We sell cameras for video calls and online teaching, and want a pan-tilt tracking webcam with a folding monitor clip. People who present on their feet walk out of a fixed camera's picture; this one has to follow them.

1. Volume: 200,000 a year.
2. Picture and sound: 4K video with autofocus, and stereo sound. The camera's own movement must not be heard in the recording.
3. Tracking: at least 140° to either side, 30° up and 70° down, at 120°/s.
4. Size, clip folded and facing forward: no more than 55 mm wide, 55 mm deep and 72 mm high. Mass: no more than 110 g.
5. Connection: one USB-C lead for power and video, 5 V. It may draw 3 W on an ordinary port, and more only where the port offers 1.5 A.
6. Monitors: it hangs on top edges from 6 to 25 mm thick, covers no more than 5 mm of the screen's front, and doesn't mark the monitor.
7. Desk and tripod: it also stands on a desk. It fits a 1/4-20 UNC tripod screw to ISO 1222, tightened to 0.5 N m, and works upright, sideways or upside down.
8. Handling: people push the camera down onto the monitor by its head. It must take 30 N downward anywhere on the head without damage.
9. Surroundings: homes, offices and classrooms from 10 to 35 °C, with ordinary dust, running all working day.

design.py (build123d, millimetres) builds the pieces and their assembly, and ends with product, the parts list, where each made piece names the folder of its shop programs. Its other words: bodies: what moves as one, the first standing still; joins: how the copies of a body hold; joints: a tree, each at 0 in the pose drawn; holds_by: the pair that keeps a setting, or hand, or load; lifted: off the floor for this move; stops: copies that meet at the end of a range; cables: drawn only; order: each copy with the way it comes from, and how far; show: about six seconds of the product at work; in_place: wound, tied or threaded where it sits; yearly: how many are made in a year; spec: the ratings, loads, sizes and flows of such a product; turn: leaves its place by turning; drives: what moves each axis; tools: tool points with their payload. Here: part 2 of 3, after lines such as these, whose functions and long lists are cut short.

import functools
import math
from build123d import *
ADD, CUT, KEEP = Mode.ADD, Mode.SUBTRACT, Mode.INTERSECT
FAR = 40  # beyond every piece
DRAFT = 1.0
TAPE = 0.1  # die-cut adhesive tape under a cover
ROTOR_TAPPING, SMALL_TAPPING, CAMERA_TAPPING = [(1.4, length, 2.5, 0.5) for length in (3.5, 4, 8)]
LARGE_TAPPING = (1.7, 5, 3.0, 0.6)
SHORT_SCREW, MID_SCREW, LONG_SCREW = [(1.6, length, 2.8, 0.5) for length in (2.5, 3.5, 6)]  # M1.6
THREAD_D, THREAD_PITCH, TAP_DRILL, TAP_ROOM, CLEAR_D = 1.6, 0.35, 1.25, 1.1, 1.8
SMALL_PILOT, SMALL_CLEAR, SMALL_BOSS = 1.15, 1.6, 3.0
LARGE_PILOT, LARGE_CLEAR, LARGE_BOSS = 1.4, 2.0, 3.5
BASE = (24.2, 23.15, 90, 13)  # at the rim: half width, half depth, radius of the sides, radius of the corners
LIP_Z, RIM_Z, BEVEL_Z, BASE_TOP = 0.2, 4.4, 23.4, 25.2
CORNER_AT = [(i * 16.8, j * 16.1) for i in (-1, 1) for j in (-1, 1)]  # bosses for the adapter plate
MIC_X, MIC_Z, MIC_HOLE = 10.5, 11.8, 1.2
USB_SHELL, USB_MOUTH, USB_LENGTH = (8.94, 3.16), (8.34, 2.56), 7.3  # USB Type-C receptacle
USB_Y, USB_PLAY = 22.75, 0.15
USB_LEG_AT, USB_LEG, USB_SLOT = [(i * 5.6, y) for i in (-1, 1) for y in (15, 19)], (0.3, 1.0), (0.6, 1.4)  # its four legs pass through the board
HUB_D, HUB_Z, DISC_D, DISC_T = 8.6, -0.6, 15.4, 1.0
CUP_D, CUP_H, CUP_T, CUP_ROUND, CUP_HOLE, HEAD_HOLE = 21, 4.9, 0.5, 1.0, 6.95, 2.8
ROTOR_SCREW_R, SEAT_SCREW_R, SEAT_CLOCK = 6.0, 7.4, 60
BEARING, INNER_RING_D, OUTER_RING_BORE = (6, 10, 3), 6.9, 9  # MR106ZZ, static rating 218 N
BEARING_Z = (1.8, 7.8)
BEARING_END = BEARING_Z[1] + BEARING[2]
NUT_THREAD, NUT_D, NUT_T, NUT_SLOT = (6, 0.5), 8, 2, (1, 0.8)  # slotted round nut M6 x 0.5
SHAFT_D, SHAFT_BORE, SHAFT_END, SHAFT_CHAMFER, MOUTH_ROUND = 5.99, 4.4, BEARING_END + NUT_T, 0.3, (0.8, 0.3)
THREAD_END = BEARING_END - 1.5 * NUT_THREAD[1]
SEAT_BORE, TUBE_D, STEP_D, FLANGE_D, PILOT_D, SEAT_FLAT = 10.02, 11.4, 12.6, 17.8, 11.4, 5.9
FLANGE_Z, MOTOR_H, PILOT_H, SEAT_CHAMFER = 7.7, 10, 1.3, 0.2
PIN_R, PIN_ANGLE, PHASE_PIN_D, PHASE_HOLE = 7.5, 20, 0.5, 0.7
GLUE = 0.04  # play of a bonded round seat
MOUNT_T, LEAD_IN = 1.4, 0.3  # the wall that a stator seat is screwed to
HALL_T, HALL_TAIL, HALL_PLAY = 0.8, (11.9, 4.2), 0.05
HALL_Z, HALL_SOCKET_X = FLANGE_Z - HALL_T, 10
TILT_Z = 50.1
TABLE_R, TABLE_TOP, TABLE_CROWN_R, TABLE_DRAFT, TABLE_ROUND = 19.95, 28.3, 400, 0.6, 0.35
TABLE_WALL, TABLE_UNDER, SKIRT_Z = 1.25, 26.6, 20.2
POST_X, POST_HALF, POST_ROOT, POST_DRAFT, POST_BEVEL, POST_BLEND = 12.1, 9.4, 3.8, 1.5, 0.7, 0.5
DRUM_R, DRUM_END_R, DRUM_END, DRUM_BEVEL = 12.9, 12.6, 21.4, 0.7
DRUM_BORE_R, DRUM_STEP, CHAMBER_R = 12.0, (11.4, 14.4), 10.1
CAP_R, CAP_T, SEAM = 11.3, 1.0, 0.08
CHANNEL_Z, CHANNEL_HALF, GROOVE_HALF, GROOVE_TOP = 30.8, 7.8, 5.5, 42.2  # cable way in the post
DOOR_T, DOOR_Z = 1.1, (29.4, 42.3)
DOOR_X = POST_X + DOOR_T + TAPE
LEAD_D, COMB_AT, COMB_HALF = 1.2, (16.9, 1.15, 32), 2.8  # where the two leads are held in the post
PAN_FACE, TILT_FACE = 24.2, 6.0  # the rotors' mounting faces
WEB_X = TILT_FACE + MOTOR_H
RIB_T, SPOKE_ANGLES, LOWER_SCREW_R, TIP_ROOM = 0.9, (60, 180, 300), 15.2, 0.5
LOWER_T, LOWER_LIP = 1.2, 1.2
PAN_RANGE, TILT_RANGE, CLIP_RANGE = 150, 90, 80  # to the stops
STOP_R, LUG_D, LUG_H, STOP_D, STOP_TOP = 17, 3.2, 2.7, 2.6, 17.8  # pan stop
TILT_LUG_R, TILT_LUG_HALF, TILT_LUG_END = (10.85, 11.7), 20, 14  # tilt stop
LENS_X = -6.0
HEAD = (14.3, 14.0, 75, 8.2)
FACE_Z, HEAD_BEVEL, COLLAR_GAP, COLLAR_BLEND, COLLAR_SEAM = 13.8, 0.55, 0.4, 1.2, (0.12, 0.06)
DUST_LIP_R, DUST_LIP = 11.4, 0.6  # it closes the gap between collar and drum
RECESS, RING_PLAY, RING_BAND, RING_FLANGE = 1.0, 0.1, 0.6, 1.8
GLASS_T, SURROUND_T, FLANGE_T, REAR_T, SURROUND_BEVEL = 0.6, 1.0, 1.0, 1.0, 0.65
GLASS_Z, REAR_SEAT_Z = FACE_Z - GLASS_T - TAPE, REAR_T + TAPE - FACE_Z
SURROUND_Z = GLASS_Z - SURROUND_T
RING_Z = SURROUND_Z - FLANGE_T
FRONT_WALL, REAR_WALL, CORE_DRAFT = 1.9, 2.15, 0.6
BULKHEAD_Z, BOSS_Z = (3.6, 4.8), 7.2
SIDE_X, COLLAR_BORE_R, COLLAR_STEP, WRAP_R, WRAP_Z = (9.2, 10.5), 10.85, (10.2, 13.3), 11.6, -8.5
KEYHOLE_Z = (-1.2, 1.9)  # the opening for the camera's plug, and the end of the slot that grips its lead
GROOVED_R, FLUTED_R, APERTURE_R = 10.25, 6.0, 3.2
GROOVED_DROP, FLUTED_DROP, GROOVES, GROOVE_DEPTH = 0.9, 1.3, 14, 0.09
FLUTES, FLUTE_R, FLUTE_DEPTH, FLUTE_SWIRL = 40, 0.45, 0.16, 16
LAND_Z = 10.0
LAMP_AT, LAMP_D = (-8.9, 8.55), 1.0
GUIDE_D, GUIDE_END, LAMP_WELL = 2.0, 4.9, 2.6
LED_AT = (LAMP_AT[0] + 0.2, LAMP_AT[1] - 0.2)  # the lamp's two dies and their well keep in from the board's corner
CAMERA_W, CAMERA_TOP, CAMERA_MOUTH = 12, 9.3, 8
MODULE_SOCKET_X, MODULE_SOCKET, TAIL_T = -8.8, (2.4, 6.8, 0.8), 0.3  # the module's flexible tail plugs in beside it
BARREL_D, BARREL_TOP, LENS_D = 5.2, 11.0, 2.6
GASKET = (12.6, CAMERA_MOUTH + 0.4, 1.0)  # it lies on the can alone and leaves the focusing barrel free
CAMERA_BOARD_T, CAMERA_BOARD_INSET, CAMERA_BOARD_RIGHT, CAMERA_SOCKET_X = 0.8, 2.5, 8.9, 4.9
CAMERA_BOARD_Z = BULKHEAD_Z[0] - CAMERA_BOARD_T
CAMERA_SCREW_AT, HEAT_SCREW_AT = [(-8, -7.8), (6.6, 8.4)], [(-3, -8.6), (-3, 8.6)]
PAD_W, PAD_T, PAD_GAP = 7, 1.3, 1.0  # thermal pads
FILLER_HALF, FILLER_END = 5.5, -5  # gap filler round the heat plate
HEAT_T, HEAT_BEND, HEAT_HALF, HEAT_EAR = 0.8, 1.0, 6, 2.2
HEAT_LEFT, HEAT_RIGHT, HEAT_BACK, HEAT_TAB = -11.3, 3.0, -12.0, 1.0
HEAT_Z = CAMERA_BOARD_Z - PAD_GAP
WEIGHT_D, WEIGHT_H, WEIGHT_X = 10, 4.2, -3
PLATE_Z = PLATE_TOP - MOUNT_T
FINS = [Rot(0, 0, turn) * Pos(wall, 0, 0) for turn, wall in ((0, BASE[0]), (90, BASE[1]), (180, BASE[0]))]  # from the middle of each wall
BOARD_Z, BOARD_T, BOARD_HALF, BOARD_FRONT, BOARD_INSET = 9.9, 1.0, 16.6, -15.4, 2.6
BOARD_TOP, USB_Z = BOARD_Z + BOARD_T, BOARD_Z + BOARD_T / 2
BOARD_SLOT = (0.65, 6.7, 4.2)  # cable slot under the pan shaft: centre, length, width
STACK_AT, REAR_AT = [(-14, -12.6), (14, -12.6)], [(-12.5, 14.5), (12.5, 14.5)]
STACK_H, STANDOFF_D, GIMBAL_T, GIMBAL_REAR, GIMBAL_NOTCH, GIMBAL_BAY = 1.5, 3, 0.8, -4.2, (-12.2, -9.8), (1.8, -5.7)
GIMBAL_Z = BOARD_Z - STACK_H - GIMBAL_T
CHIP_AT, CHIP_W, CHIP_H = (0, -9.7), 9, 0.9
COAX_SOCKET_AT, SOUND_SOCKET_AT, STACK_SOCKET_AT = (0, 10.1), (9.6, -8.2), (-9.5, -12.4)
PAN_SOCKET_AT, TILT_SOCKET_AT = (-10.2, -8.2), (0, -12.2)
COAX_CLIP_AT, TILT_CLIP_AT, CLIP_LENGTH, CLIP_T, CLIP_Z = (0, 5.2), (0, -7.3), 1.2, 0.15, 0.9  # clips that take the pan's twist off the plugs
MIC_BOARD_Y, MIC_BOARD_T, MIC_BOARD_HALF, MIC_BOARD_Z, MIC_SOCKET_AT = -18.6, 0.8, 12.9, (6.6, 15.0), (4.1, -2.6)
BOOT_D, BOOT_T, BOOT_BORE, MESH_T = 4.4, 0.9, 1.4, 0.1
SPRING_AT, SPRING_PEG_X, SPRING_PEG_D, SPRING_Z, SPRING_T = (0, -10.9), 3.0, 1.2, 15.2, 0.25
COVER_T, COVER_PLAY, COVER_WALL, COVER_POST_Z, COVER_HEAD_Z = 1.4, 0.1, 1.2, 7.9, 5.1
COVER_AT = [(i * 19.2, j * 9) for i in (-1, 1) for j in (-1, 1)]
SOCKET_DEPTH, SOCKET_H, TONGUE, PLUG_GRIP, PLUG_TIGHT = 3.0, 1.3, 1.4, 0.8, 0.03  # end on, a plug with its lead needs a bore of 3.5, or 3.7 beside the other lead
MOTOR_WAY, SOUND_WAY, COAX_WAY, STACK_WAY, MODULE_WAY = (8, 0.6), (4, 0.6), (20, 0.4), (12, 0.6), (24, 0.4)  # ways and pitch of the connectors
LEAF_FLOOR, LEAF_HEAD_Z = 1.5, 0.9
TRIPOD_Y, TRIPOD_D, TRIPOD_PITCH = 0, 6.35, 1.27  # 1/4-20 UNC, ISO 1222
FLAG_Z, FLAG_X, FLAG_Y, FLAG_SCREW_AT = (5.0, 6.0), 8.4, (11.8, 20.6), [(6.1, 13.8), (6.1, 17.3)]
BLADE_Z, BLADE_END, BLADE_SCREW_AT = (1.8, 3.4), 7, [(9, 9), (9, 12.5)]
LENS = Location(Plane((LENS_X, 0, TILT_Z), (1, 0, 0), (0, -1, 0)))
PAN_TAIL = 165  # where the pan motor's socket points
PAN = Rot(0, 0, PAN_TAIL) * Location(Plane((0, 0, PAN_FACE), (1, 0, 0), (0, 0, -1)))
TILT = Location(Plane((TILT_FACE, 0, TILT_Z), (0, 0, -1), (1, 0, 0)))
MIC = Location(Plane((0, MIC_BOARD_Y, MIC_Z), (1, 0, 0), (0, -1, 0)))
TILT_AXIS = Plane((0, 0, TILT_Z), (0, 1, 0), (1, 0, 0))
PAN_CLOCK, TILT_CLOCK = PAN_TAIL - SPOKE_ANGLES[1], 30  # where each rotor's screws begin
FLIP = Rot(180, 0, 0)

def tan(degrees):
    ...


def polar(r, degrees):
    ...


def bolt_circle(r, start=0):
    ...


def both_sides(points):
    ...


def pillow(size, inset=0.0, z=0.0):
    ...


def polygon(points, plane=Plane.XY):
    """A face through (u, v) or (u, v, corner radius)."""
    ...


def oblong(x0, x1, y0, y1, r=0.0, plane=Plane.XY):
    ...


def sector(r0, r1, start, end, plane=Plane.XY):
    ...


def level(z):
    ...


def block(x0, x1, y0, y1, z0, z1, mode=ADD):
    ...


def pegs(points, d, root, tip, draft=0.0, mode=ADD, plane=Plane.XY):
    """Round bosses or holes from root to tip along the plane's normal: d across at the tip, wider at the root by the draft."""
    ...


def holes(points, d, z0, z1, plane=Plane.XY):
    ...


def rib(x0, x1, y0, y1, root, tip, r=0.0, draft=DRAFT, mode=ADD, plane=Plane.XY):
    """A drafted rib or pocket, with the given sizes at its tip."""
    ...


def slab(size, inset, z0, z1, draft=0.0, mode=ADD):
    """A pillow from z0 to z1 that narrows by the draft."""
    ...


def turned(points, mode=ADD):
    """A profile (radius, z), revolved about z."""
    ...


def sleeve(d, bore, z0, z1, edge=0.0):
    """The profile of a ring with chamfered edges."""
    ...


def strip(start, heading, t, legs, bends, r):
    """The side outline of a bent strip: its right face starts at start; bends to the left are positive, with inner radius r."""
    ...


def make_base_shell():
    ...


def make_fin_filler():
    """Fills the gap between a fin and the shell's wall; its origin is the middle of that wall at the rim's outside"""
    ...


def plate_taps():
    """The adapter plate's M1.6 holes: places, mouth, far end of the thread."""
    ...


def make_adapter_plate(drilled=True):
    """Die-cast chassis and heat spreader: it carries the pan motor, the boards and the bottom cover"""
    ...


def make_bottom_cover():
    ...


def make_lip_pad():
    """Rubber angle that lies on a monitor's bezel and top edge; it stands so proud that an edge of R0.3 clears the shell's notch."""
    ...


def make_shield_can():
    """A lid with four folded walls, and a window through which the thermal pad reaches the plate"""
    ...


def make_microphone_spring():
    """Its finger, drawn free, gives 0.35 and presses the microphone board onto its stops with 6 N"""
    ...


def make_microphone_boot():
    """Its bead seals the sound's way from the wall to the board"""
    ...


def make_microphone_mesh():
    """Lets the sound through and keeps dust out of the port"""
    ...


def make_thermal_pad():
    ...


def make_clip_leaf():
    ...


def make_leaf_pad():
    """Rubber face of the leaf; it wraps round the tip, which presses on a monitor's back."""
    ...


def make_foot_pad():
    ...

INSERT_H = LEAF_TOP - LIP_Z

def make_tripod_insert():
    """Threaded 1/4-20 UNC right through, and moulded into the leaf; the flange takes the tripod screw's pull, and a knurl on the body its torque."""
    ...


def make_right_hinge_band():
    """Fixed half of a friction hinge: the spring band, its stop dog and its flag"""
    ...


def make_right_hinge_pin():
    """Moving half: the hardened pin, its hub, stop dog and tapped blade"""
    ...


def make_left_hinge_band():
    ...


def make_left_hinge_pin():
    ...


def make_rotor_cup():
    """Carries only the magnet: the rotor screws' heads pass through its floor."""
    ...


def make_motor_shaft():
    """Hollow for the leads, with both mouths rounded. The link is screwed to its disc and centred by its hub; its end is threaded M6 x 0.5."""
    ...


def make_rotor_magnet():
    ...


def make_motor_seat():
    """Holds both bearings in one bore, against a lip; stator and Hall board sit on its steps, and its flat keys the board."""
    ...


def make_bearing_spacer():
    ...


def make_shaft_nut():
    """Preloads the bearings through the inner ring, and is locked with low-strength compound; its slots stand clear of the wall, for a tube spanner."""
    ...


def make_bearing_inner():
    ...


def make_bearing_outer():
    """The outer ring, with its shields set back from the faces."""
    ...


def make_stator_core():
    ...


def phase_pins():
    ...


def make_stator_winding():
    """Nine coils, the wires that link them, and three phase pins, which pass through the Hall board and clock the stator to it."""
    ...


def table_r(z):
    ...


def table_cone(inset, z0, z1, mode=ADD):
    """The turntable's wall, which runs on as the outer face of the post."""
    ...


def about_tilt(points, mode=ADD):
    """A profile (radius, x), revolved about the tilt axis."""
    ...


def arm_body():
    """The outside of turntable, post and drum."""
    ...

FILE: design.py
def make_arm():
    # Hollows of the turntable and the post: the cables' way from the drum to the pan shaft
    with BuildPart() as way:
        block(-FAR, FAR, -FAR, FAR, SKIRT_Z - 1, TABLE_UNDER)
        rib(DOOR_X + 1, FAR, -CHANNEL_HALF, CHANNEL_HALF, TABLE_UNDER, CHANNEL_Z)
        flare = CHANNEL_HALF + CHANNEL_Z - 1 - TABLE_UNDER
        root = [(-flare, TABLE_UNDER), (flare, TABLE_UNDER), (CHANNEL_HALF, CHANNEL_Z - 1), (-CHANNEL_HALF, CHANNEL_Z - 1)]
        extrude(polygon(root, Plane.YZ.offset(DOOR_X + 1.1)), FAR, dir=(1, 0, 0))
        rib(-GROOVE_HALF, GROOVE_HALF, CHANNEL_Z - 1 - TILT_Z, GROOVE_TOP - TILT_Z, WEB_X - 1, TABLE_R, plane=TILT_AXIS)
        table_cone(TABLE_WALL, SKIRT_Z - 0.5, TILT_Z, KEEP)
    with BuildPart() as bore:
        r, x = DRUM_STEP
        about_tilt([(0, POST_X), (DRUM_BORE_R, POST_X), (DRUM_BORE_R - 0.03, x), (r, x + DRUM_BORE_R - r), (r - 0.02, WEB_X), (0, WEB_X)])
        for start in (-TILT_LUG_HALF - 10, 180 + TILT_LUG_HALF):  # tilt stops
            extrude(sector(TILT_LUG_R[0], DRUM_R, start, start + 10, TILT_AXIS.offset(WEB_X)), WEB_X - POST_X - DUST_LIP, dir=(-1, 0, 0), mode=CUT)
    # A comb on the post's wall holds both leads, so that one joint's twist doesn't reach the other
    x, y, z = COMB_AT
    with BuildPart() as comb:
        rib(-COMB_HALF, COMB_HALF, z - TILT_Z - RIB_T / 2, z - TILT_Z + RIB_T / 2, TABLE_R - 0.8, x - 1.4, plane=TILT_AXIS)
        with BuildSketch(level(z)):
            with Locations((x - 1, -y), (x - 1, y)):
                SlotCenterToCenter(2, LEAD_D)
        extrude(amount=1, both=True, mode=CUT)
    with BuildPart() as arm:
        add(arm_body())
        add(way.part, mode=CUT)
        add(bore.part, mode=CUT)
        loft([polygon([(-half, CHANNEL_Z - TILT_Z), (half, CHANNEL_Z - TILT_Z), (half, -8), (-half, -8)], TILT_AXIS.offset(x)) for x, half in ((POST_X, CHANNEL_HALF - 0.1), (WEB_X, CHANNEL_HALF - 0.2))], ruled=True, mode=CUT)
        block(POST_X - 1, DOOR_X, -FAR, FAR, DOOR_Z[0], DOOR_Z[1] + SEAM, CUT)
        add(comb.part)
        pegs([(0, 0)], 2 * CHAMBER_R, DRUM_END, WEB_X + MOUNT_T, DRAFT, CUT, TILT_AXIS)
        holes([(0, 0)], 2 * (CAP_R + SEAM), DRUM_END - CAP_T - TAPE, DRUM_END, TILT_AXIS)
        holes([(0, 0)], PILOT_D + 0.1, WEB_X, WEB_X + MOUNT_T, TILT_AXIS)
        pegs([(0, 0)], PILOT_D + 0.1, WEB_X, WEB_X + LEAD_IN, 45, CUT, TILT_AXIS)
        holes(bolt_circle(SEAT_SCREW_R, SEAT_CLOCK - 90), CLEAR_D, WEB_X, WEB_X + MOUNT_T, TILT_AXIS)
        # Three spokes under the turntable: they carry the rotor, centre it by its rim and end in the lower cover's bosses
        for angle in SPOKE_ANGLES:
            spoke = Plane.XY.rotated((0, 0, angle))
            rib(ROTOR_SCREW_R, LOWER_SCREW_R, -RIB_T / 2, RIB_T / 2, TABLE_UNDER + 0.1, PAN_FACE + 0.2, plane=spoke)
            rib(CUP_D / 2 + 0.12, LOWER_SCREW_R, -RIB_T / 2 - 0.05, RIB_T / 2 + 0.05, TABLE_UNDER + 0.1, SKIRT_Z + 0.3, plane=spoke)
        rotor, lower = ([polar(r, a) for a in SPOKE_ANGLES] for r in (ROTOR_SCREW_R, LOWER_SCREW_R))
        pegs(rotor, SMALL_BOSS, TABLE_UNDER + 0.1, PAN_FACE, DRAFT)
        pegs(lower, LARGE_BOSS, TABLE_UNDER + 0.1, SKIRT_Z, DRAFT)
        pegs(rotor, SMALL_PILOT - 0.06, PAN_FACE, PAN_FACE + ROTOR_TAPPING[1] - DISC_T + TIP_ROOM, 0.5, CUT)
        pegs(lower, LARGE_PILOT - 0.1, SKIRT_Z, TABLE_UNDER, 0.5, CUT)
    return arm.part


def make_lower_cover():
    """Closes the turntable round the pan motor and carries the stop lug"""
    r, lip, hole = table_r(SKIRT_Z) - 0.05, table_r(SKIRT_Z) - TABLE_WALL - 0.1, CUP_D / 2 + 0.5
    with BuildPart() as cover:
        turned([(hole, -LOWER_T), (r, -LOWER_T), (r, 0), (lip, 0), (lip, LOWER_LIP - 0.3), (lip - 0.3, LOWER_LIP), (lip - RIB_T, LOWER_LIP), (lip - RIB_T - 0.1, 0), (hole, 0)])
        pegs([(STOP_R, 0)], LUG_D, -LOWER_T, -LOWER_T - LUG_H, DRAFT)
        holes([polar(LOWER_SCREW_R, a) for a in SPOKE_ANGLES], LARGE_CLEAR, -LOWER_T, 0)
    return cover.part


def make_channel_cover():
    """The post's inner face with its bevelled edges, and the lowest part of the drum's rim; it is taped to the post's two flanks and its sill."""
    back, foot = POST_X + DOOR_T, DOOR_Z[0] - POST_BEVEL / 2
    with BuildPart() as bevel:
        flank = polygon([(POST_HALF, foot, POST_ROOT), (FAR, foot), (FAR, TILT_Z), (POST_HALF, TILT_Z)], Plane.YZ.offset(POST_X + POST_BEVEL))
        extrude(flank, 2 * POST_BEVEL, dir=Vector(-1, -1, 0).normalized())
        holes([(0, 0)], 2 * DRUM_R, 0, back, TILT_AXIS)
    with BuildPart() as cover:
        add(arm_body())
        block(POST_X - 1, back, -FAR, FAR, DOOR_Z[0] + SEAM / 2, DOOR_Z[1], KEEP)
        add([bevel.part, bevel.part.mirror(Plane.XZ)], mode=CUT)
        holes([(0, 0)], 2 * DRUM_BORE_R, POST_X, back, TILT_AXIS)
        extrude(sector(DRUM_STEP[0], DRUM_R - 0.3, -115, -65, TILT_AXIS.offset(POST_X)), DOOR_T, dir=(1, 0, 0), mode=CUT)  # clears the Hall board's tail
        for side in (-1, 1):  # ribs that locate it in the channel
            rib(*sorted((side * (CHANNEL_HALF - 0.25), side * (CHANNEL_HALF - 0.25 - RIB_T))), CHANNEL_Z + 0.2 - TILT_Z, CHANNEL_Z + 6 - TILT_Z, back, back + 1.2, plane=TILT_AXIS)
    return cover.part


def make_end_cap():
    lip = CHAMBER_R - 0.05
    with BuildPart() as cap:
        turned([(0, 0), (lip - RIB_T - 0.1, 0), (lip - RIB_T, -0.8), (lip - 0.3, -0.8), (lip, -0.5), (lip, 0), (CAP_R, 0), (CAP_R, CAP_T - 0.12), (CAP_R - 0.12, CAP_T), (0, CAP_T)])
    return cap.part


# ================================================================ head
COLLAR_END, ROTOR_X = POST_X - COLLAR_GAP - LENS_X, TILT_FACE - LENS_X
COLLAR_AXIS = Plane((0, 0, 0), (0, 1, 0), (1, 0, 0))


@functools.cache
def head_body():
    """The outside of the head, with its collar blended in."""
    long = FACE_Z + 3
    with BuildPart() as ends:
        block(-FAR, FAR, -FAR, FAR, FACE_Z - HEAD_BEVEL - 0.05, FAR)
        loft([pillow(HEAD, -0.5, FACE_Z - HEAD_BEVEL - 0.5), pillow(HEAD, HEAD_BEVEL, FACE_Z)], ruled=True, mode=CUT)
    with BuildPart() as body:
        slab(HEAD, 0, -long, long)
        pegs([(0, 0)], 2 * DRUM_R, 0, COLLAR_END, plane=Plane((0, 0, 0), (0, 0, 1), (1, 0, 0)))
        fillet([e for e in body.edges() if e.geom_type not in (GeomType.LINE, GeomType.CIRCLE)], COLLAR_BLEND)
        add(ends.part, mode=CUT)
        add(ends.part.mirror(Plane.XY), mode=CUT)
    return body.part


@functools.cache
def head_rooms():
    """Front and rear rooms, cored from each end to the bulkhead"""
    side, middle = SIDE_X[0], sum(BULKHEAD_Z) / 2
    lean = lambda z: side + abs(z - middle) * tan(CORE_DRAFT)
    with BuildPart() as wall:  # toward the collar; at the rear it only wraps the rotor's room
        extrude(polygon([(side, middle), (lean(FAR), FAR), (FAR, FAR), (FAR, -FAR), (lean(-FAR), -FAR)], Plane.XZ), FAR, both=True)
        with BuildSketch(COLLAR_AXIS):
            add(oblong(-FAR, FAR, -FAR, WRAP_Z))
            Circle(WRAP_R, mode=CUT)
        extrude(amount=FAR, mode=CUT)
    with BuildPart() as rooms:
        slab(HEAD, FRONT_WALL, RING_Z, BULKHEAD_Z[1], CORE_DRAFT)
        slab(HEAD, REAR_WALL, REAR_SEAT_Z, BULKHEAD_Z[0], CORE_DRAFT)
        add(wall.part, mode=CUT)
    return rooms.part


def keyhole(more=0.0):
    """The camera's plug passes the opening, and its lead is pressed into the slot and fixed with silicone"""
    low, high = KEYHOLE_Z
    with BuildPart() as opening:
        with BuildSketch(COLLAR_AXIS.offset(SIDE_X[0] - more)):
            with Locations((0, low)):
                Circle(SHAFT_BORE / 2 + more)
            with Locations((0, (low + high) / 2)):
                SlotCenterToCenter(high - low, LEAD_D + 2 * more, rotation=90)
        extrude(amount=SIDE_X[1] - SIDE_X[0] + 2 * more)
    return opening.part


def make_head_shell():
    with BuildPart() as shell:
        add(head_body())
        width, depth = COLLAR_SEAM  # hairline along the collar, level with the tilt axis
        for side in (-1, 1):
            block(HEAD[0], COLLAR_END, -width / 2, width / 2, side * (DRUM_R - depth), side * (DRUM_R + depth), CUT)
        slab(HEAD, RECESS, RING_Z, FACE_Z, mode=CUT)
        slab(HEAD, RECESS, -FACE_Z, REAR_SEAT_Z, mode=CUT)
        add(head_rooms(), mode=CUT)
        # Bulkhead: window for the camera and its tail, well for the lamp, bosses for board and heat plate
        half, tail = CAMERA_W / 2 + 0.15, MODULE_SOCKET[1] / 2 + 0.4
        for window in ((-half, half, -half, half), (MODULE_SOCKET_X - MODULE_SOCKET[0] / 2 - 0.4, 0, -tail, tail)):
            extrude(oblong(*window, 0.5, level(BULKHEAD_Z[0])), BULKHEAD_Z[1] - BULKHEAD_Z[0], dir=(0, 0, 1), mode=CUT)
        holes([LED_AT], LAMP_WELL, *BULKHEAD_Z)
        pegs(HEAT_SCREW_AT, SMALL_BOSS, BULKHEAD_Z[1], BOSS_Z, DRAFT)
        pegs(CAMERA_SCREW_AT, LARGE_BOSS, BULKHEAD_Z[1], BOSS_Z, DRAFT)
        pegs(HEAT_SCREW_AT, SMALL_BOSS, BULKHEAD_Z[0], HEAT_Z, DRAFT)
        pegs(HEAT_SCREW_AT, SMALL_PILOT - 0.04, HEAT_Z, BOSS_Z, 0.5, CUT)
        pegs(CAMERA_SCREW_AT, SMALL_CLEAR, BULKHEAD_Z[0], BOSS_Z, 0.5, CUT)
        # Collar: the rotor's room, the ring that centres its hub, three bosses, the cable opening and the stop lug
        r, x = COLLAR_STEP
        revolve(polygon([(SIDE_X[1], 0), (SIDE_X[1], r - 0.04), (x, r), (x + 0.9, COLLAR_BORE_R - 0.05), (COLLAR_END, COLLAR_BORE_R), (COLLAR_END, 0)]), Axis.X, mode=CUT)
        rotor = bolt_circle(ROTOR_SCREW_R, TILT_CLOCK + 180)
        pegs(rotor, SMALL_BOSS, SIDE_X[1], ROTOR_X, DRAFT, plane=COLLAR_AXIS)
        pegs([(0, 0)], HUB_D + 2.2, SIDE_X[1], ROTOR_X, DRAFT, plane=COLLAR_AXIS)
        pegs([(0, 0)], HUB_D + 0.1, ROTOR_X, SIDE_X[1], CORE_DRAFT, CUT, COLLAR_AXIS)
        add(keyhole(), mode=CUT)
        holes(rotor, SMALL_PILOT, SIDE_X[0], ROTOR_X, COLLAR_AXIS)
        revolve(oblong(COLLAR_END, COLLAR_END + DUST_LIP, COLLAR_BORE_R, DUST_LIP_R), Axis.X)
        extrude(sector(*TILT_LUG_R, -TILT_LUG_HALF, TILT_LUG_HALF, COLLAR_AXIS.offset(COLLAR_END)), TILT_LUG_END - LENS_X - COLLAR_END, dir=(1, 0, 0))
    return shell.part


def make_rear_cover():
    inner, lip = REAR_T - FACE_Z, REAR_WALL + 0.1
    with BuildPart() as skirt:
        slab(HEAD, lip, inner, inner + 0.9, 5)
        slab(HEAD, lip + RIB_T + 0.1, inner, inner + 0.9, mode=CUT)
        block(SIDE_X[0] - 2, FAR, -FAR, FAR, -FAR, FAR, CUT)
    with BuildPart() as cover:
        slab(HEAD, RECESS + SEAM, -FACE_Z, inner)
        chamfer(cover.edges().group_by(Axis.Z)[0], 0.12)
        add(skirt.part)
    return cover.part


RING_OUT = RECESS + RING_PLAY
RING_IN = RING_OUT + RING_BAND


def make_face_ring():
    """The red frame round the glass; the lens surround clamps its flange to the shell."""
    with BuildPart() as ring:
        slab(HEAD, RING_OUT, RING_Z, FACE_Z)
        slab(HEAD, RING_IN, SURROUND_Z + SURROUND_BEVEL - 0.03, FACE_Z, mode=CUT)
        slab(HEAD, RING_IN, SURROUND_Z + SURROUND_BEVEL - 0.03, SURROUND_Z, 45, CUT)
        slab(HEAD, RING_OUT + RING_FLANGE, RING_Z, SURROUND_Z, mode=CUT)
    return ring.part


def make_lens_surround():
    """Black mask behind the glass: a grooved ring and a fluted cone that trap stray light. The camera board's screws draw it in against the gasket."""
    step, edge = GLASS_Z - GROOVED_DROP, GLASS_Z - GROOVED_DROP - FLUTED_DROP
    pitch, fall = (GROOVED_R - FLUTED_R) / GROOVES, GROOVED_DROP / GROOVES
    grooves = [p for k in range(GROOVES) for p in ((GROOVED_R - k * pitch, GLASS_Z - k * fall), (GROOVED_R - (k + 0.4) * pitch, GLASS_Z - (k + 0.4) * fall - GROOVE_DEPTH))]
    cone_z = lambda r: edge + FLUTED_DROP * (r - APERTURE_R) / (FLUTED_R - APERTURE_R)
    lift = FLUTE_R * math.hypot(1, FLUTED_DROP / (FLUTED_R - APERTURE_R))
    inner, outer = APERTURE_R + 0.2, FLUTED_R - 0.6
    start, end = Vector(inner, 0, cone_z(inner) + lift + 0.02), Vector(*polar(outer, -FLUTE_SWIRL), cone_z(outer) + lift - FLUTE_DEPTH)
    with BuildPart() as flute:
        along = Plane(start, z_dir=end - start)
        length = (end - start).length
        revolve(polygon([(0, 0), (FLUTE_R, 0), (FLUTE_R, length + FLUTE_R, FLUTE_R - 0.02), (0, length + FLUTE_R)], Plane(start, along.x_dir, -along.y_dir)), Axis(start, end - start))
    with BuildPart() as surround:
        slab(HEAD, RING_IN + 0.05, SURROUND_Z + SURROUND_BEVEL, GLASS_Z)
        slab(HEAD, RING_IN + 0.05, SURROUND_Z + SURROUND_BEVEL, SURROUND_Z, 45)
        turned([(0, LAND_Z), (GASKET[0] / 2 - 0.6, LAND_Z), (FLUTED_R + 0.6, step - SURROUND_T), (GROOVED_R + 0.2, SURROUND_Z), (0, SURROUND_Z)])
        turned([(0, FACE_Z), (GROOVED_R, FACE_Z), *grooves, (FLUTED_R, step), (APERTURE_R, edge), (APERTURE_R, LAND_Z), (0, LAND_Z)], CUT)
        with PolarLocations(0, FLUTES):
            add(flute.part, mode=CUT)
        holes([LAMP_AT], LAMP_D + GLUE, SURROUND_Z, GLASS_Z)
        # Bosses for the screws
        pegs(CAMERA_SCREW_AT, SMALL_BOSS, SURROUND_Z, BOSS_Z, DRAFT)
        pegs(CAMERA_SCREW_AT, SMALL_PILOT - 0.04, BOSS_Z, CAMERA_BOARD_Z + CAMERA_TAPPING[1] + 2 * TIP_ROOM, 0.5, CUT)
    return surround.part


def make_cover_glass():
    with BuildPart() as glass:
        slab(HEAD, RING_IN + 0.05, FACE_Z - GLASS_T, FACE_Z)
    return glass.part


def make_light_guide():
    r, nose = GUIDE_D / 2, LAMP_D / 2
    with BuildPart() as guide:
        turned([(0, GUIDE_END), (r - 0.15, GUIDE_END), (r, SURROUND_Z), (nose, SURROUND_Z), (nose, GLASS_Z), (0, GLASS_Z)])
    return guide.part


def make_lens_gasket():
    with BuildPart() as gasket:
        turned(sleeve(GASKET[0], GASKET[1], 0, GASKET[2]))
    return gasket.part


def make_camera_module():
    """Sensor, filter holder and voice-coil actuator in their steel can, with a flexible tail that ends in a board-to-board plug"""
    half, (width, length, high) = CAMERA_W / 2, MODULE_SOCKET
    tail = BULKHEAD_Z[0] + high
    with BuildPart() as can:
        extrude(oblong(-half, half, -half, half, 0.7, level(BULKHEAD_Z[0])), CAMERA_TOP - BULKHEAD_Z[0], dir=(0, 0, 1))
        fillet(can.edges().group_by(Axis.Z)[-1], 0.3)
        holes([(0, 0)], CAMERA_MOUTH, BULKHEAD_Z[0] + 1.6, CAMERA_TOP)
        block(MODULE_SOCKET_X - width / 2, -half, -length / 2, length / 2, tail, tail + TAIL_T)
        add(Pos(MODULE_SOCKET_X, 0, BULKHEAD_Z[0]) * module_plug())
    return can.part


def module_plug():
    width, length, high = MODULE_SOCKET
    with BuildPart() as plug:
        block(0.5 - width / 2, width / 2 - 0.5, 0.6 - length / 2, length / 2 - 0.6, 0.2, high)
    return plug.part


def make_module_socket():
    width, length, high = MODULE_SOCKET
    with BuildPart() as socket:
        block(-width / 2, width / 2, -length / 2, length / 2, 0, high)
        add(module_plug(), mode=CUT)
    return socket.part


def make_lens_barrel():
    r, lens, foot = BARREL_D / 2, LENS_D / 2, CAMERA_MOUTH / 2
    with BuildPart() as barrel:
        turned([(0, BULKHEAD_Z[0] + 1.6), (foot, BULKHEAD_Z[0] + 1.6), (foot, CAMERA_TOP - 0.4), (r, CAMERA_TOP - 0.2), (r, BARREL_TOP - 0.15), (r - 0.15, BARREL_TOP), (lens + 0.65, BARREL_TOP),
                (lens + 0.55, BARREL_TOP - 0.15), (lens + 0.15, BARREL_TOP - 0.2), (lens, BARREL_TOP - 0.5), (lens, BARREL_TOP - 1.2), (0, BARREL_TOP - 1.2)])
    return barrel.part


def make_front_lens():
    with BuildPart() as lens:
        with Locations((0, 0, BARREL_TOP - 0.15 - 2.4)):
            Sphere(2.4)
        pegs([(0, 0)], LENS_D, BARREL_TOP - 1.2, BARREL_TOP, mode=KEEP)
    return lens.part


HEAT_OUT = HEAT_BEND + HEAT_T
HEAT_LEGS = (HEAT_RIGHT - HEAT_LEFT - HEAT_OUT, HEAT_Z - HEAT_BACK - 2 * HEAT_OUT, HEAT_TAB - HEAT_LEFT - HEAT_OUT)


def heat_outline(left):
    """The heat plate's web with its two ears, as far as left."""
    x, y = HEAT_SCREW_AT[1]
    half = [(HEAT_RIGHT, HEAT_HALF, 1), (x + HEAT_EAR, HEAT_HALF, 0.6), (x + HEAT_EAR, y + HEAT_EAR, 1.8), (x - HEAT_EAR, y + HEAT_EAR, 1.8), (x - HEAT_EAR, HEAT_HALF, 0.6), (left, HEAT_HALF)]
    return half + [(p[0], -p[1], *p[2:]) for p in half[::-1]]


def make_heat_plate():
    """Takes the sensor's heat round the head's side to the back, and carries the counterweight"""
    with BuildPart() as plate:
        extrude(polygon(heat_outline(HEAT_LEFT + HEAT_OUT), level(HEAT_Z - HEAT_T)), HEAT_T, dir=(0, 0, 1))
        extrude(Plane.XZ * strip((HEAT_LEFT + HEAT_OUT + 1, HEAT_Z), 180, HEAT_T, (1, *HEAT_LEGS[1:]), (90, 90), HEAT_BEND), HEAT_HALF, both=True)
        holes(HEAT_SCREW_AT, SMALL_CLEAR, 0, HEAT_Z)
        holes([(WEIGHT_X, 0)], CLEAR_D, HEAT_BACK, HEAT_BACK + HEAT_T)
    return plate.part


def make_head_filler():
    """Joins the heat plate's side and back to the head's wall and rear cover"""
    with BuildPart() as filler:
        block(-FAR, FILLER_END, -FILLER_HALF, FILLER_HALF, REAR_SEAT_Z, HEAT_Z - HEAT_OUT)
        add(head_rooms(), mode=KEEP)
        block(HEAT_LEFT, FILLER_END, -FILLER_HALF, FILLER_HALF, REAR_T - FACE_Z, REAR_SEAT_Z)
        extrude(polygon([(HEAT_LEFT, HEAT_Z), (HEAT_LEFT, HEAT_BACK, HEAT_OUT), (0, HEAT_BACK), (0, HEAT_Z)], Plane.XZ), FAR, both=True, mode=CUT)
        add(make_rear_cover(), mode=CUT)
    return filler.part


def make_counterweight(bore=THREAD_D):
    """Brings the head's centre of mass onto the tilt axis"""
    with BuildPart() as weight:
        turned(sleeve(WEIGHT_D, bore, 0, WEIGHT_H))
    return weight.part


# ================================================================ boards and what stands on them
def main_board_outline():
    with BuildSketch() as outline:
        add(pillow(BASE, BOARD_INSET))
        add(oblong(-BOARD_HALF, BOARD_HALF, BOARD_FRONT, FAR, 1), mode=KEEP)
        add(oblong(-USB_SHELL[0] / 2 - 0.15, USB_SHELL[0] / 2 + 0.15, USB_Y - USB_LENGTH - 0.3, FAR, 0.5), mode=CUT)
        with Locations((0, BOARD_SLOT[0])):
            SlotOverall(*BOARD_SLOT[1:], rotation=90, mode=CUT)
    return outline.sketch

def gimbal_board_outline():
    (x, y), (half, end) = GIMBAL_NOTCH, GIMBAL_BAY
    bay = [(half, GIMBAL_REAR, 0.5), (half, end, 0.8), (-half, end, 0.8), (-half, GIMBAL_REAR, 0.5)]  # for the tilt lead's bend
    return polygon([(-BOARD_HALF, BOARD_FRONT, 1), (BOARD_HALF, BOARD_FRONT, 1), (BOARD_HALF, GIMBAL_REAR, 1), *bay, (x, GIMBAL_REAR, 0.5), (x, y, 0.6), (-BOARD_HALF, y, 1)])


def camera_board_outline():
    with BuildSketch() as outline:
        add(pillow(HEAD, CAMERA_BOARD_INSET))
        add(oblong(-FAR, CAMERA_BOARD_RIGHT, -FAR, FAR), mode=KEEP)
    return outline.sketch


def hall_board_outline():
    with BuildSketch() as bore:
        Circle(STEP_D / 2 + HALL_PLAY)
        add(oblong(SEAT_FLAT + HALL_PLAY, FAR, -FAR, FAR), mode=CUT)
        fillet(bore.vertices().group_by(Axis.X)[-1], 1)
    with BuildSketch() as outline:
        Circle(CUP_D / 2)
        add(oblong(0, HALL_TAIL[0], -HALL_TAIL[1], HALL_TAIL[1], 1.2))
        add(bore.sketch, mode=CUT)
    return outline.sketch


def microphone_board_outline():
    return oblong(-MIC_BOARD_HALF, MIC_BOARD_HALF, MIC_BOARD_Z[0] - MIC_Z, MIC_BOARD_Z[1] - MIC_Z, 0.8)


POST_HOLE, PORT_D = SMALL_BOSS + 0.4, 0.5


def make_main_board():
    with BuildPart() as board:
        extrude(main_board_outline(), BOARD_T, dir=(0, 0, 1))
        holes(STACK_AT + REAR_AT, CLEAR_D, 0, BOARD_T)
        with BuildSketch():
            with Locations(USB_LEG_AT):
                SlotOverall(*USB_SLOT[::-1], rotation=90)
        extrude(amount=BOARD_T, mode=CUT)
    return board.part


def make_gimbal_board():
    with BuildPart() as board:
        extrude(gimbal_board_outline(), GIMBAL_T, dir=(0, 0, 1))
        holes(STACK_AT, CLEAR_D, 0, GIMBAL_T)
    return board.part


def make_camera_board():
    with BuildPart() as board:
        extrude(camera_board_outline(), CAMERA_BOARD_T, dir=(0, 0, 1))
        holes(CAMERA_SCREW_AT, SMALL_CLEAR, 0, CAMERA_BOARD_T)
        holes(HEAT_SCREW_AT, POST_HOLE, 0, CAMERA_BOARD_T)
    return board.part


def make_hall_board():
    with BuildPart() as board:
        extrude(hall_board_outline(), HALL_T, dir=(0, 0, 1))
        holes(phase_pins(), PHASE_HOLE, 0, HALL_T)
    return board.part


def make_microphone_board():
    with BuildPart() as board:
        extrude(microphone_board_outline(), MIC_BOARD_T, dir=(0, 0, 1))
        holes(both_sides([(MIC_X, 0)]), PORT_D, 0, MIC_BOARD_T)
    return board.part


def make_processor():
    with BuildPart() as chip:
        block(-CHIP_W / 2, CHIP_W / 2, -CHIP_W / 2, CHIP_W / 2, 0, CHIP_H)
    return chip.part


def make_usb_socket():
    """Mid-mount USB Type-C receptacle; its origin is the middle of its mouth, which faces +y."""
    with BuildPart() as socket:
        with BuildSketch(Plane.XZ):
            SlotOverall(*USB_SHELL)
        extrude(amount=USB_LENGTH)
        t, width = USB_LEG
        for x, y in USB_LEG_AT:  # ears of its shell, bent down into legs
            side, y = math.copysign(1, x), y - USB_Y
            block(side * 3.8, x + side * t / 2, y - width / 2, y + width / 2 + 0.8 * (y < -USB_LENGTH), BOARD_T / 2, BOARD_T / 2 + t)
            block(x - t / 2, x + t / 2, y - width / 2, y + width / 2, -BOARD_T / 2 - 0.2, BOARD_T / 2)
        block(-3.3, 3.3, -USB_LENGTH - 1.5, -USB_LENGTH + 0.1, BOARD_T / 2, BOARD_T / 2 + 0.2)
        with BuildSketch(Plane.XZ):
            SlotOverall(*USB_MOUTH)
        extrude(amount=6.2, mode=CUT)
        block(-3.35, 3.35, -6.2, -1.5, -0.35, 0.35)
    return socket.part


def socket_half(way):
    return (way[0] - 1) * way[1] / 2 + 1.2


def tongue(way, mode, tight=0.0):
    """The part of a plug that sits in its socket, with a key rib to one side."""
    half = socket_half(way) - 0.5 + tight / 2
    block(SOCKET_DEPTH / 2 - TONGUE, SOCKET_DEPTH / 2, -half, half, 0.3, SOCKET_H - 0.4, mode)
    block(SOCKET_DEPTH / 2 - TONGUE, SOCKET_DEPTH / 2, half - 0.6, half, 0.3, SOCKET_H - 0.2, mode)


def side_socket(way):
    """A surface-mount socket on z = 0 whose mouth faces +x."""
    with BuildPart() as socket:
        block(-SOCKET_DEPTH / 2, SOCKET_DEPTH / 2, -socket_half(way), socket_half(way), 0, SOCKET_H)
        tongue(way, CUT)
    return socket.part


def side_plug(way):
    with BuildPart() as plug:
        block(SOCKET_DEPTH / 2, SOCKET_DEPTH / 2 + PLUG_GRIP, 0.2 - socket_half(way), socket_half(way) - 0.2, 0.05, SOCKET_H - 0.05)
        tongue(way, ADD, PLUG_TIGHT)
    return plug.part


def make_motor_socket():
    return side_socket(MOTOR_WAY)


def make_motor_plug():
    return side_plug(MOTOR_WAY)


def make_sound_socket():
    return side_socket(SOUND_WAY)


def make_sound_plug():
    return side_plug(SOUND_WAY)


def make_coax_socket():
    return side_socket(COAX_WAY)


def make_coax_plug():
    return side_plug(COAX_WAY)


def make_stack_socket():
    with BuildPart() as socket:
        block(-2.4, 2.4, -1.4, 1.4, 0, STACK_H - 0.3)
        block(-1.8, 1.8, -0.8, 0.8, 0.3, STACK_H, CUT)
    return socket.part


def make_stack_header():
    with BuildPart() as header:
        block(-2.2, 2.2, -1.2, 1.2, 0, 0.3)
        block(-1.8, 1.8, -0.8, 0.8, 0, STACK_H - 0.3)
    return header.part


def make_cable_clip():
    """A spring clip on z = 0 for a lead that runs along y."""
    r = LEAD_D / 2
    with BuildPart() as clip:
        block(-r - CLIP_T, r + CLIP_T, -CLIP_LENGTH / 2, CLIP_LENGTH / 2, 0, CLIP_Z + r)
        holes([(0, CLIP_Z)], LEAD_D, -1, 1, Plane.XZ)
        block(0.15 - r, r - 0.15, -1, 1, CLIP_Z, FAR, CUT)
    return clip.part


def make_board_spacer():
    with BuildPart() as spacer:
        turned(sleeve(STANDOFF_D, CLEAR_D, 0, STACK_H))
    return spacer.part


# ================================================================ screws
def micro_screw(size, pointed=False):
    """A thin-headed precision screw with a cross recess."""
    d, length, head, high = size
    tip = 0.3 if pointed else 0.15
    with BuildPart() as screw:
        turned([(0, -length), (d / 2 - tip, -length), (d / 2, -length + (2 if pointed else 1) * tip), (d / 2, 0), (head / 2, 0), (head / 2, high, 0.25), (0, high)])
        for plane in (Plane.XZ, Plane.YZ):
            extrude(polygon([(-0.8, high), (-0.25, high - 0.6), (0.25, high - 0.6), (0.8, high)], plane), 0.17, both=True, mode=CUT)
    return screw.part


def make_rotor_screw():
    return micro_screw(ROTOR_TAPPING, True)


def make_small_tapping_screw():
    return micro_screw(SMALL_TAPPING, True)


def make_camera_screw():
    return micro_screw(CAMERA_TAPPING, True)


def make_large_tapping_screw():
    return micro_screw(LARGE_TAPPING, True)


def make_short_screw():
    return micro_screw(SHORT_SCREW)


def make_mid_screw():
    return micro_screw(MID_SCREW)


def make_long_screw():
    return micro_screw(LONG_SCREW)


# ================================================================ assembly
STATORS = (PAN, TILT)  # copy 1 of each motor piece pans, copy 2 tilts
ROTORS = (PAN * Rot(0, 0, PAN_CLOCK), TILT * Rot(0, 0, TILT_CLOCK))


def under(at, z, facing=0):
    """The place of a part that hangs under a level board or wall."""
    return Pos(*at, z) * Rot(0, 0, facing) * FLIP


MOTOR_SOCKETS = [PAN * Pos(HALL_SOCKET_X, 0, FLANGE_Z), TILT * Pos(HALL_SOCKET_X, 0, FLANGE_Z), under(PAN_SOCKET_AT, GIMBAL_Z, 180), under(TILT_SOCKET_AT, GIMBAL_Z, 90)]
COAX_SOCKETS = [LENS * under((CAMERA_SOCKET_X, 0), CAMERA_BOARD_Z), under(COAX_SOCKET_AT, BOARD_Z, -90)]
SOUND_SOCKETS = [MIC * under(MIC_SOCKET_AT, 0), under(SOUND_SOCKET_AT, BOARD_Z, -90)]

if __name__ == "__main__":
    here = Location()
    rotor_screw, camera_screw, small_tapping, large_tapping = make_rotor_screw(), make_camera_screw(), make_small_tapping_screw(), make_large_tapping_screw()
    short_screw, mid_screw, long_screw = make_short_screw(), make_mid_screw(), make_long_screw()
    cup, shaft, magnet, seat = make_rotor_cup(), make_motor_shaft(), make_rotor_magnet(), make_motor_seat()
    inner_ring, outer_ring, spacer, nut = make_bearing_inner(), make_bearing_outer(), make_bearing_spacer(), make_shaft_nut()
    core, winding, hall_board, clip, filler = make_stator_core(), make_stator_winding(), make_hall_board(), make_cable_clip(), make_fin_filler()
    pad, boot, mesh, board_spacer = make_thermal_pad(), make_microphone_boot(), make_microphone_mesh(), make_board_spacer()
    motor_socket, motor_plug = make_motor_socket(), make_motor_plug()
    coax_socket, coax_plug, sound_socket, sound_plug = make_coax_socket(), make_coax_plug(), make_sound_socket(), make_sound_plug()
    assembly = Compound(children=[
        here * make_base_shell(),  # Base shell-1
        here * make_adapter_plate(),  # Adapter plate-1
        *[at * filler for at in FINS],  # Fin filler
        here * make_bottom_cover(),  # Bottom cover-1
        here * make_lip_pad(),  # Lip pad-1
        Pos(0, 0, BOARD_Z) * make_main_board(),  # Main board-1
        Pos(0, USB_Y, USB_Z) * make_usb_socket(),  # USB socket-1
        Pos(*CHIP_AT, BOARD_TOP) * make_processor(),  # Processor-1
        Pos(*CHIP_AT, BOARD_TOP) * make_shield_can(),  # Shield can-1
        Pos(*CHIP_AT, BOARD_TOP + CHIP_H) * pad,  # Thermal pad-1
        Pos(0, 0, GIMBAL_Z) * make_gimbal_board(),  # Gimbal board-1
        under(STACK_SOCKET_AT, BOARD_Z) * make_stack_socket(),  # Stack socket-1
        Pos(*STACK_SOCKET_AT, BOARD_Z - STACK_H) * make_stack_header(),  # Stack header-1
        *[under(at, BOARD_Z) * board_spacer for at in STACK_AT],  # Board spacer
        *[under(at, z) * clip for at, z in ((COAX_CLIP_AT, BOARD_Z), (TILT_CLIP_AT, GIMBAL_Z))],  # Cable clip
        MIC * make_microphone_board(),  # Microphone board-1
        *[MIC * Pos(x, 0, MIC_BOARD_T) * mesh for x in (-MIC_X, MIC_X)],  # Microphone mesh
        *[MIC * Pos(x, 0, MIC_BOARD_T + MESH_T) * boot for x in (-MIC_X, MIC_X)],  # Microphone boot
        Pos(*SPRING_AT, SPRING_Z) * make_microphone_spring(),  # Microphone spring-1
        here * make_clip_leaf(),  # Clip leaf-1
        here * make_leaf_pad(),  # Leaf pad-1
        here * make_foot_pad(),  # Foot pad-1
        Pos(0, TRIPOD_Y, LIP_Z) * make_tripod_insert(),  # Tripod insert-1
        here * make_right_hinge_band(),  # Right hinge band-1
        here * make_right_hinge_pin(),  # Right hinge pin-1
        here * make_left_hinge_band(),  # Left hinge band-1
        here * make_left_hinge_pin(),  # Left hinge pin-1
        here * make_arm(),  # Arm-1
        Pos(0, 0, SKIRT_Z) * make_lower_cover(),  # Lower cover-1
        here * make_channel_cover(),  # Channel cover-1
        Location(TILT_AXIS.offset(DRUM_END - CAP_T)) * make_end_cap(),  # End cap-1
        *[at * Pos(0, 0, DISC_T) * cup for at in ROTORS],  # Rotor cup
        *[at * shaft for at in ROTORS],  # Motor shaft
        *[at * magnet for at in ROTORS],  # Rotor magnet
        *[at * Pos(0, 0, BEARING_END) * nut for at in ROTORS],  # Shaft nut
        *[at * Pos(0, 0, z) * inner_ring for at in ROTORS for z in BEARING_Z],  # Bearing inner
        *[at * Pos(0, 0, z) * outer_ring for at in STATORS for z in BEARING_Z],  # Bearing outer
        *[at * seat for at in STATORS],  # Motor seat
        *[at * Pos(0, 0, BEARING_Z[0] + BEARING[2]) * spacer for at in STATORS],  # Bearing spacer
        *[at * core for at in STATORS],  # Stator core
        *[at * winding for at in STATORS],  # Stator winding
        *[at * Pos(0, 0, HALL_Z) * hall_board for at in STATORS],  # Hall board
        LENS * make_head_shell(),  # Head shell-1
        LENS * make_rear_cover(),  # Rear cover-1
        LENS * make_face_ring(),  # Face ring-1
        LENS * make_lens_surround(),  # Lens surround-1
        LENS * make_cover_glass(),  # Cover glass-1
        LENS * Pos(*LAMP_AT) * make_light_guide(),  # Light guide-1
        LENS * Pos(0, 0, CAMERA_TOP) * make_lens_gasket(),  # Lens gasket-1
        LENS * make_camera_module(),  # Camera module-1
        LENS * make_lens_barrel(),  # Lens barrel-1
        LENS * make_front_lens(),  # Front lens-1
        LENS * Pos(0, 0, CAMERA_BOARD_Z) * make_camera_board(),  # Camera board-1
        LENS * Pos(MODULE_SOCKET_X, 0, BULKHEAD_Z[0]) * make_module_socket(),  # Module socket-1
        LENS * under((HEAT_RIGHT - PAD_W / 2, 0), CAMERA_BOARD_Z) * pad,  # Thermal pad-2
        LENS * make_heat_plate(),  # Heat plate-1
        LENS * make_head_filler(),  # Head filler-1
        LENS * Pos(WEIGHT_X, 0, HEAT_BACK + HEAT_T) * make_counterweight(),  # Counterweight-1
        *[at * motor_socket for at in MOTOR_SOCKETS],  # Motor socket
        *[at * motor_plug for at in MOTOR_SOCKETS],  # Motor plug
        *[at * coax_socket for at in COAX_SOCKETS],  # Coax socket
        *[at * coax_plug for at in COAX_SOCKETS],  # Coax plug
        *[at * sound_socket for at in SOUND_SOCKETS],  # Sound socket
        *[at * sound_plug for at in SOUND_SOCKETS],  # Sound plug
        *[at * Pos(*p, DISC_T) * rotor_screw for at in ROTORS for p in bolt_circle(ROTOR_SCREW_R)],  # Rotor screw
        *[LENS * under(at, CAMERA_BOARD_Z) * camera_screw for at in CAMERA_SCREW_AT],  # Camera screw
        *[LENS * under(at, HEAT_Z - HEAT_T) * small_tapping for at in HEAT_SCREW_AT],  # Small tapping screw
        *[under(at, FLAG_Z[0]) * small_tapping for at in both_sides(FLAG_SCREW_AT)],  # Small tapping screw
        *[under(at, PLATE_Z) * large_tapping for at in CORNER_AT],  # Large tapping screw
        *[under(polar(LOWER_SCREW_R, a), SKIRT_Z - LOWER_T) * large_tapping for a in SPOKE_ANGLES],  # Large tapping screw
        *[at * Pos(*p, MOTOR_H + MOUNT_T) * mid_screw for at in STATORS for p in bolt_circle(SEAT_SCREW_R, SEAT_CLOCK)],  # Mid screw
        *[under(at, BOARD_Z) * mid_screw for at in REAR_AT],  # Mid screw
        LENS * under((WEIGHT_X, 0), HEAT_BACK) * mid_screw,  # Mid screw-9
        *[under(at, LEAF_HEAD_Z) * short_screw for at in both_sides(BLADE_SCREW_AT)],  # Short screw
        Pos(*SPRING_AT, SPRING_Z + SPRING_T) * short_screw,  # Short screw-5
        *[under(at, GIMBAL_Z) * long_screw for at in STACK_AT],  # Long screw
        *[under(at, COVER_HEAD_Z) * long_screw for at in COVER_AT],  # Long screw
    ])


# ================================================================ product
UP, DOWN, RIGHT, LEFT, REAR, FRONT = [0, 0, 1], [0, 0, -1], [1, 0, 0], [-1, 0, 0], [0, 1, 0], [0, -1, 0]
SHELL, GRIP = "#3c3c3f plastic", "#39393b rubber"
UNPLUG = TONGUE + 0.3


def copies(name, *numbers):
    return [f"{name}-{n}" for n in numbers or (1,)]


def ones(*names):
    return [f"{name}-1" for name in names]


def made(name, material, finish, **more):
    return {name: {"folder": name.lower().replace(" ", "_"), "material": material, "finish": finish, **more}}


def bought(name, what, material, finish, **more):
    return {name: {"bought": what, "material": material, "finish": finish, **more}}


def screw(name, what, size, pitch):
    thread = {"male": True, "d": size[0], "pitch": pitch, "from": [0, 0, 0], "to": [0, 0, -size[1]]}
    lock = ", with locking patch" if pitch > 0 else ""
    return bought(name, f"{what}{size[0]} x {size[1]}, thin head, cross recess{lock}", "steel", "blackened steel", threads=[thread])


def tapped(points, z0, z1, d=THREAD_D, pitch=THREAD_PITCH):
    return [{"male": False, "d": d, "pitch": pitch, "from": [x, y, z0], "to": [x, y, z1]} for x, y in points]


def put(names, way, travel):
    return {"put": [names] if isinstance(names, str) else names, "from": way, "travel": travel}


def back(way):
    return [-v for v in way]


def rotor_steps(n, way):
    return {"group": f"rotor {n}", "steps": [{"put": copies("Motor shaft", n)}, put(f"Rotor cup-{n}", way, 14), put(f"Rotor magnet-{n}", way, 14)]}


def stator_steps(n, way, tail):
    rings = lambda k: copies("Bearing outer", k) + copies("Bearing inner", k)
    return {"group": f"stator {n}", "steps": [
        {"put": copies("Motor seat", n)}, put(rings(2 * n), back(way), 12), put(f"Bearing spacer-{n}", back(way), 10), put(rings(2 * n - 1), back(way), 10),
        {"group": f"sensor {n}", "steps": [{"put": copies("Hall board", n)}, put(f"Motor socket-{n}", way, 5), put(copies("Stator core", n) + copies("Stator winding", n), back(way), 10)]},
        put(f"@sensor {n}", back(way), 10), put(f"Motor plug-{n}", tail, 5)]}


def motor_joins(n):
    """The nut's glue is low-strength locking compound, which a spanner undoes."""
    one = lambda name: f"{name}-{n}"
    joins = [[one("Motor shaft"), one("Rotor cup"), "weld"], [one("Shaft nut"), one("Motor shaft"), "glue"], [one("Rotor magnet"), one("Rotor cup"), "glue"], [one("Stator core"), one("Motor seat"), "glue"],
             [one("Hall board"), one("Motor seat"), "glue"], [one("Stator winding"), one("Hall board"), "solder"], [one("Motor socket"), one("Hall board"), "solder"]]
    return joins + [[ring, one("Motor seat"), "glue"] for ring in copies("Bearing outer", 2 * n - 1, 2 * n)]


def rotor_copies(n):
    return [f"{name}-{n}" for name in ("Rotor cup", "Motor shaft", "Rotor magnet", "Shaft nut")] + copies("Bearing inner", 2 * n - 1, 2 * n) + copies("Rotor screw", 3 * n - 2, 3 * n - 1, 3 * n)


def cable_end(body, socket, way):
    """Where a lead leaves the back of its plug."""
    return [body, [round(v, 2) for v in (socket * Pos(SOCKET_DEPTH / 2 + PLUG_GRIP, 0, SOCKET_H / 2)).position], way]


def down_the_arm(side):
    """Through the comb, in a slack bow under the turntable, and into the pan shaft."""
    x, y, z = COMB_AT
    return [["arm", [x, side * y, z], DOWN], ["arm", [x, side * y, 29.5], DOWN], ["arm", [13.1, side * 1.8, 25.7], [-1, side * 0.3, 0]], ["arm", [9, side * 2.5, 25.7], LEFT],
            ["arm", [3.9, side * 1.3, 25.9], [-1, -side * 0.25, 0]], ["arm", [0, side * 0.7, 22], DOWN]]


def in_clip(at, z, way):
    return ["base", [*at, round(z - CLIP_Z, 2)], way]


PAN_TAIL_WAY = [round(v, 4) for v in polar(1, PAN_TAIL)] + [0]
VOLTS, WINDING_OHMS, TORQUE_PER_AMP = 5, 12.5, 0.011
RATED_AMPS, PEAK_AMPS = 0.255, 0.33  # the controller's limits: 0.8 W in the winding, 1.4 W while its thermistor reads under 70 C; it switches off a joint that stays blocked for 5 s
RATED_TORQUE, PEAK_TORQUE = (round(TORQUE_PER_AMP * amps, 4) for amps in (RATED_AMPS, PEAK_AMPS))
STATOR = f"wound stator 17.6 x 2.8, 9 slots, {WINDING_OHMS} ohm, for a brushless gimbal motor {VOLTS} V 1 W"
BALL_BEARING = "ball bearing MR106ZZ 6 x 10 x 3"
CAMERA = "autofocus camera module with flexible tail and plug, 1/2 inch, 48 MP, f/1.8, 2.8 V, 1.8 V and 1.1 V, 0.4 W"
FILLER = "two-part thermal gap filler, 3 W/mK, low outgassing, dispensed"
RIGHT_HINGE, LEFT_HINGE = (f"torque hinge 3.6 x 7.5, {hand}, 0.05 N m, stop at {CLIP_RANGE} degrees" for hand in ("right", "left"))

product = {
    "name": "Pan-tilt tracking webcam",
    "yearly": 200000,
    "pieces": {
        **made("Base shell", "PC-ABS", SHELL),
        **made("Adapter plate", "aluminium A380", "black paint", threads=[t for points, mouth, end in plate_taps() for t in tapped(points, mouth, end)]),
        **made("Bottom cover", "PC-ABS", SHELL),
        **made("Lip pad", "rubber EPDM", GRIP),
        **made("Main board", "FR4", "green"),
        **made("Gimbal board", "FR4", "green"),
        **made("Microphone board", "FR4", "black"),
        **made("Hall board", "FR4", "green"),
        **made("Camera board", "FR4", "black"),
        **made("Shield can", "nickel silver", "nickel silver"),
        **made("Microphone boot", "rubber EPDM", "black rubber"),  # 30 Shore A
        **made("Microphone mesh", "fabric", "black fabric"),
        **made("Microphone spring", "stainless spring steel 301", "stainless steel", flexible=True),
        **made("Clip leaf", "PBT-GF30", SHELL),
        **made("Leaf pad", "rubber EPDM", GRIP),
        **made("Foot pad", "rubber EPDM", GRIP),
        **made("Tripod insert", "brass C360", "blackened steel", threads=tapped([(0, 0)], 0, INSERT_H, TRIPOD_D, TRIPOD_PITCH)),
        **made("Arm", "PBT-GF30", SHELL),
        **made("Lower cover", "PC-ABS", SHELL),
        **made("Channel cover", "PC-ABS", SHELL),
        **made("End cap", "PC-ABS", SHELL),
        **made("Rotor cup", "stainless steel 430", "blackened steel"),  # magnetic: it is the magnet's back iron
        **made("Motor shaft", "stainless steel 304", "blackened steel", threads=[{"male": True, "d": NUT_THREAD[0], "pitch": NUT_THREAD[1], "from": [0, 0, SHAFT_END], "to": [0, 0, THREAD_END]}]),
        **made("Motor seat", "aluminium 6061-T6", "aluminium", threads=tapped(bolt_circle(SEAT_SCREW_R, SEAT_CLOCK), MOTOR_H, FLANGE_Z)),
        **made("Bearing spacer", "brass C360", "brass"),
        **made("Head shell", "PC-ABS", SHELL),
        **made("Rear cover", "PC-ABS", SHELL),
        **made("Face ring", "PA6", "#e2042f plastic"),  # red PC would not fill so thin a band
        **made("Lens surround", "PC-ABS", "#232326 plastic"),
        **made("Light guide", "PC", "clear"),
        **made("Lens gasket", "foam", "black foam"),
        **made("Heat plate", "aluminium 5052-H32", "aluminium"),
        **made("Counterweight", "sintered stainless steel", "stainless steel", threads=tapped([(0, 0)], 0, WEIGHT_H)),
        **bought("Stator core", STATOR, "electrical steel", "steel", grams=1.55),
        **bought("Stator winding", STATOR, "copper", "copper", grams=1.0),
        **bought("Rotor magnet", "bonded neodymium ring magnet 20 x 18 x 3.4, 12 poles", "neodymium", "dark grey paint", grams=1.2),
        **bought("Shaft nut", "slotted round panel nut M6x0.5, 8 wide, 2 thick, brass", "brass", "nickel", grams=0.4, threads=tapped([(0, 0)], 0, NUT_T, *NUT_THREAD)),
        **bought("Thermal pad", "soft thermal gap pad 7 x 7 x 1.3, 3 W/mK, low outgassing, 30 Shore 00", "silicone", "#7fa3c8 rubber", grams=0.18),
        **bought("Fin filler", FILLER, "silicone", "#7fa3c8 rubber", grams=0.13),
        **bought("Head filler", FILLER, "silicone", "#7fa3c8 rubber", grams=0.4),
        **bought("Bearing inner", BALL_BEARING, "steel", "steel", grams=0.21),
        **bought("Bearing outer", BALL_BEARING, "steel", "steel", grams=0.49),
        **bought("Cover glass", "cover glass 25.1 x 24.5 x 0.6, toughened, anti-reflection coated", "glass", "clear", grams=0.85),
        **bought("Camera module", CAMERA, "steel", "stainless steel", grams=1.4),
        **bought("Lens barrel", CAMERA, "PC", "#3a3a3c plastic", grams=0.3),
        **bought("Front lens", CAMERA, "glass", "#1d3f7a plastic", grams=0.01),
        **bought("Processor", "image and tracking processor with stacked memory, 9 x 9, 1.2 W", "epoxy", "black plastic", grams=0.2),
        **bought("USB socket", "USB Type-C receptacle, mid-mount, 16 contacts, four through-hole legs, 5 V 3 A", "steel", "stainless steel", grams=0.6),
        **bought("Motor socket", "wire-to-board socket, 8 ways, pitch 0.6, 0.5 A", "PA6", "#e8e2d0 plastic", grams=0.04),
        **bought("Motor plug", "keyed wire-to-board plug, 8 ways, pitch 0.6, 0.5 A", "PA6", "white plastic", grams=0.03),
        **bought("Sound socket", "wire-to-board socket, 4 ways, pitch 0.6, 0.5 A", "PA6", "#e8e2d0 plastic", grams=0.02),
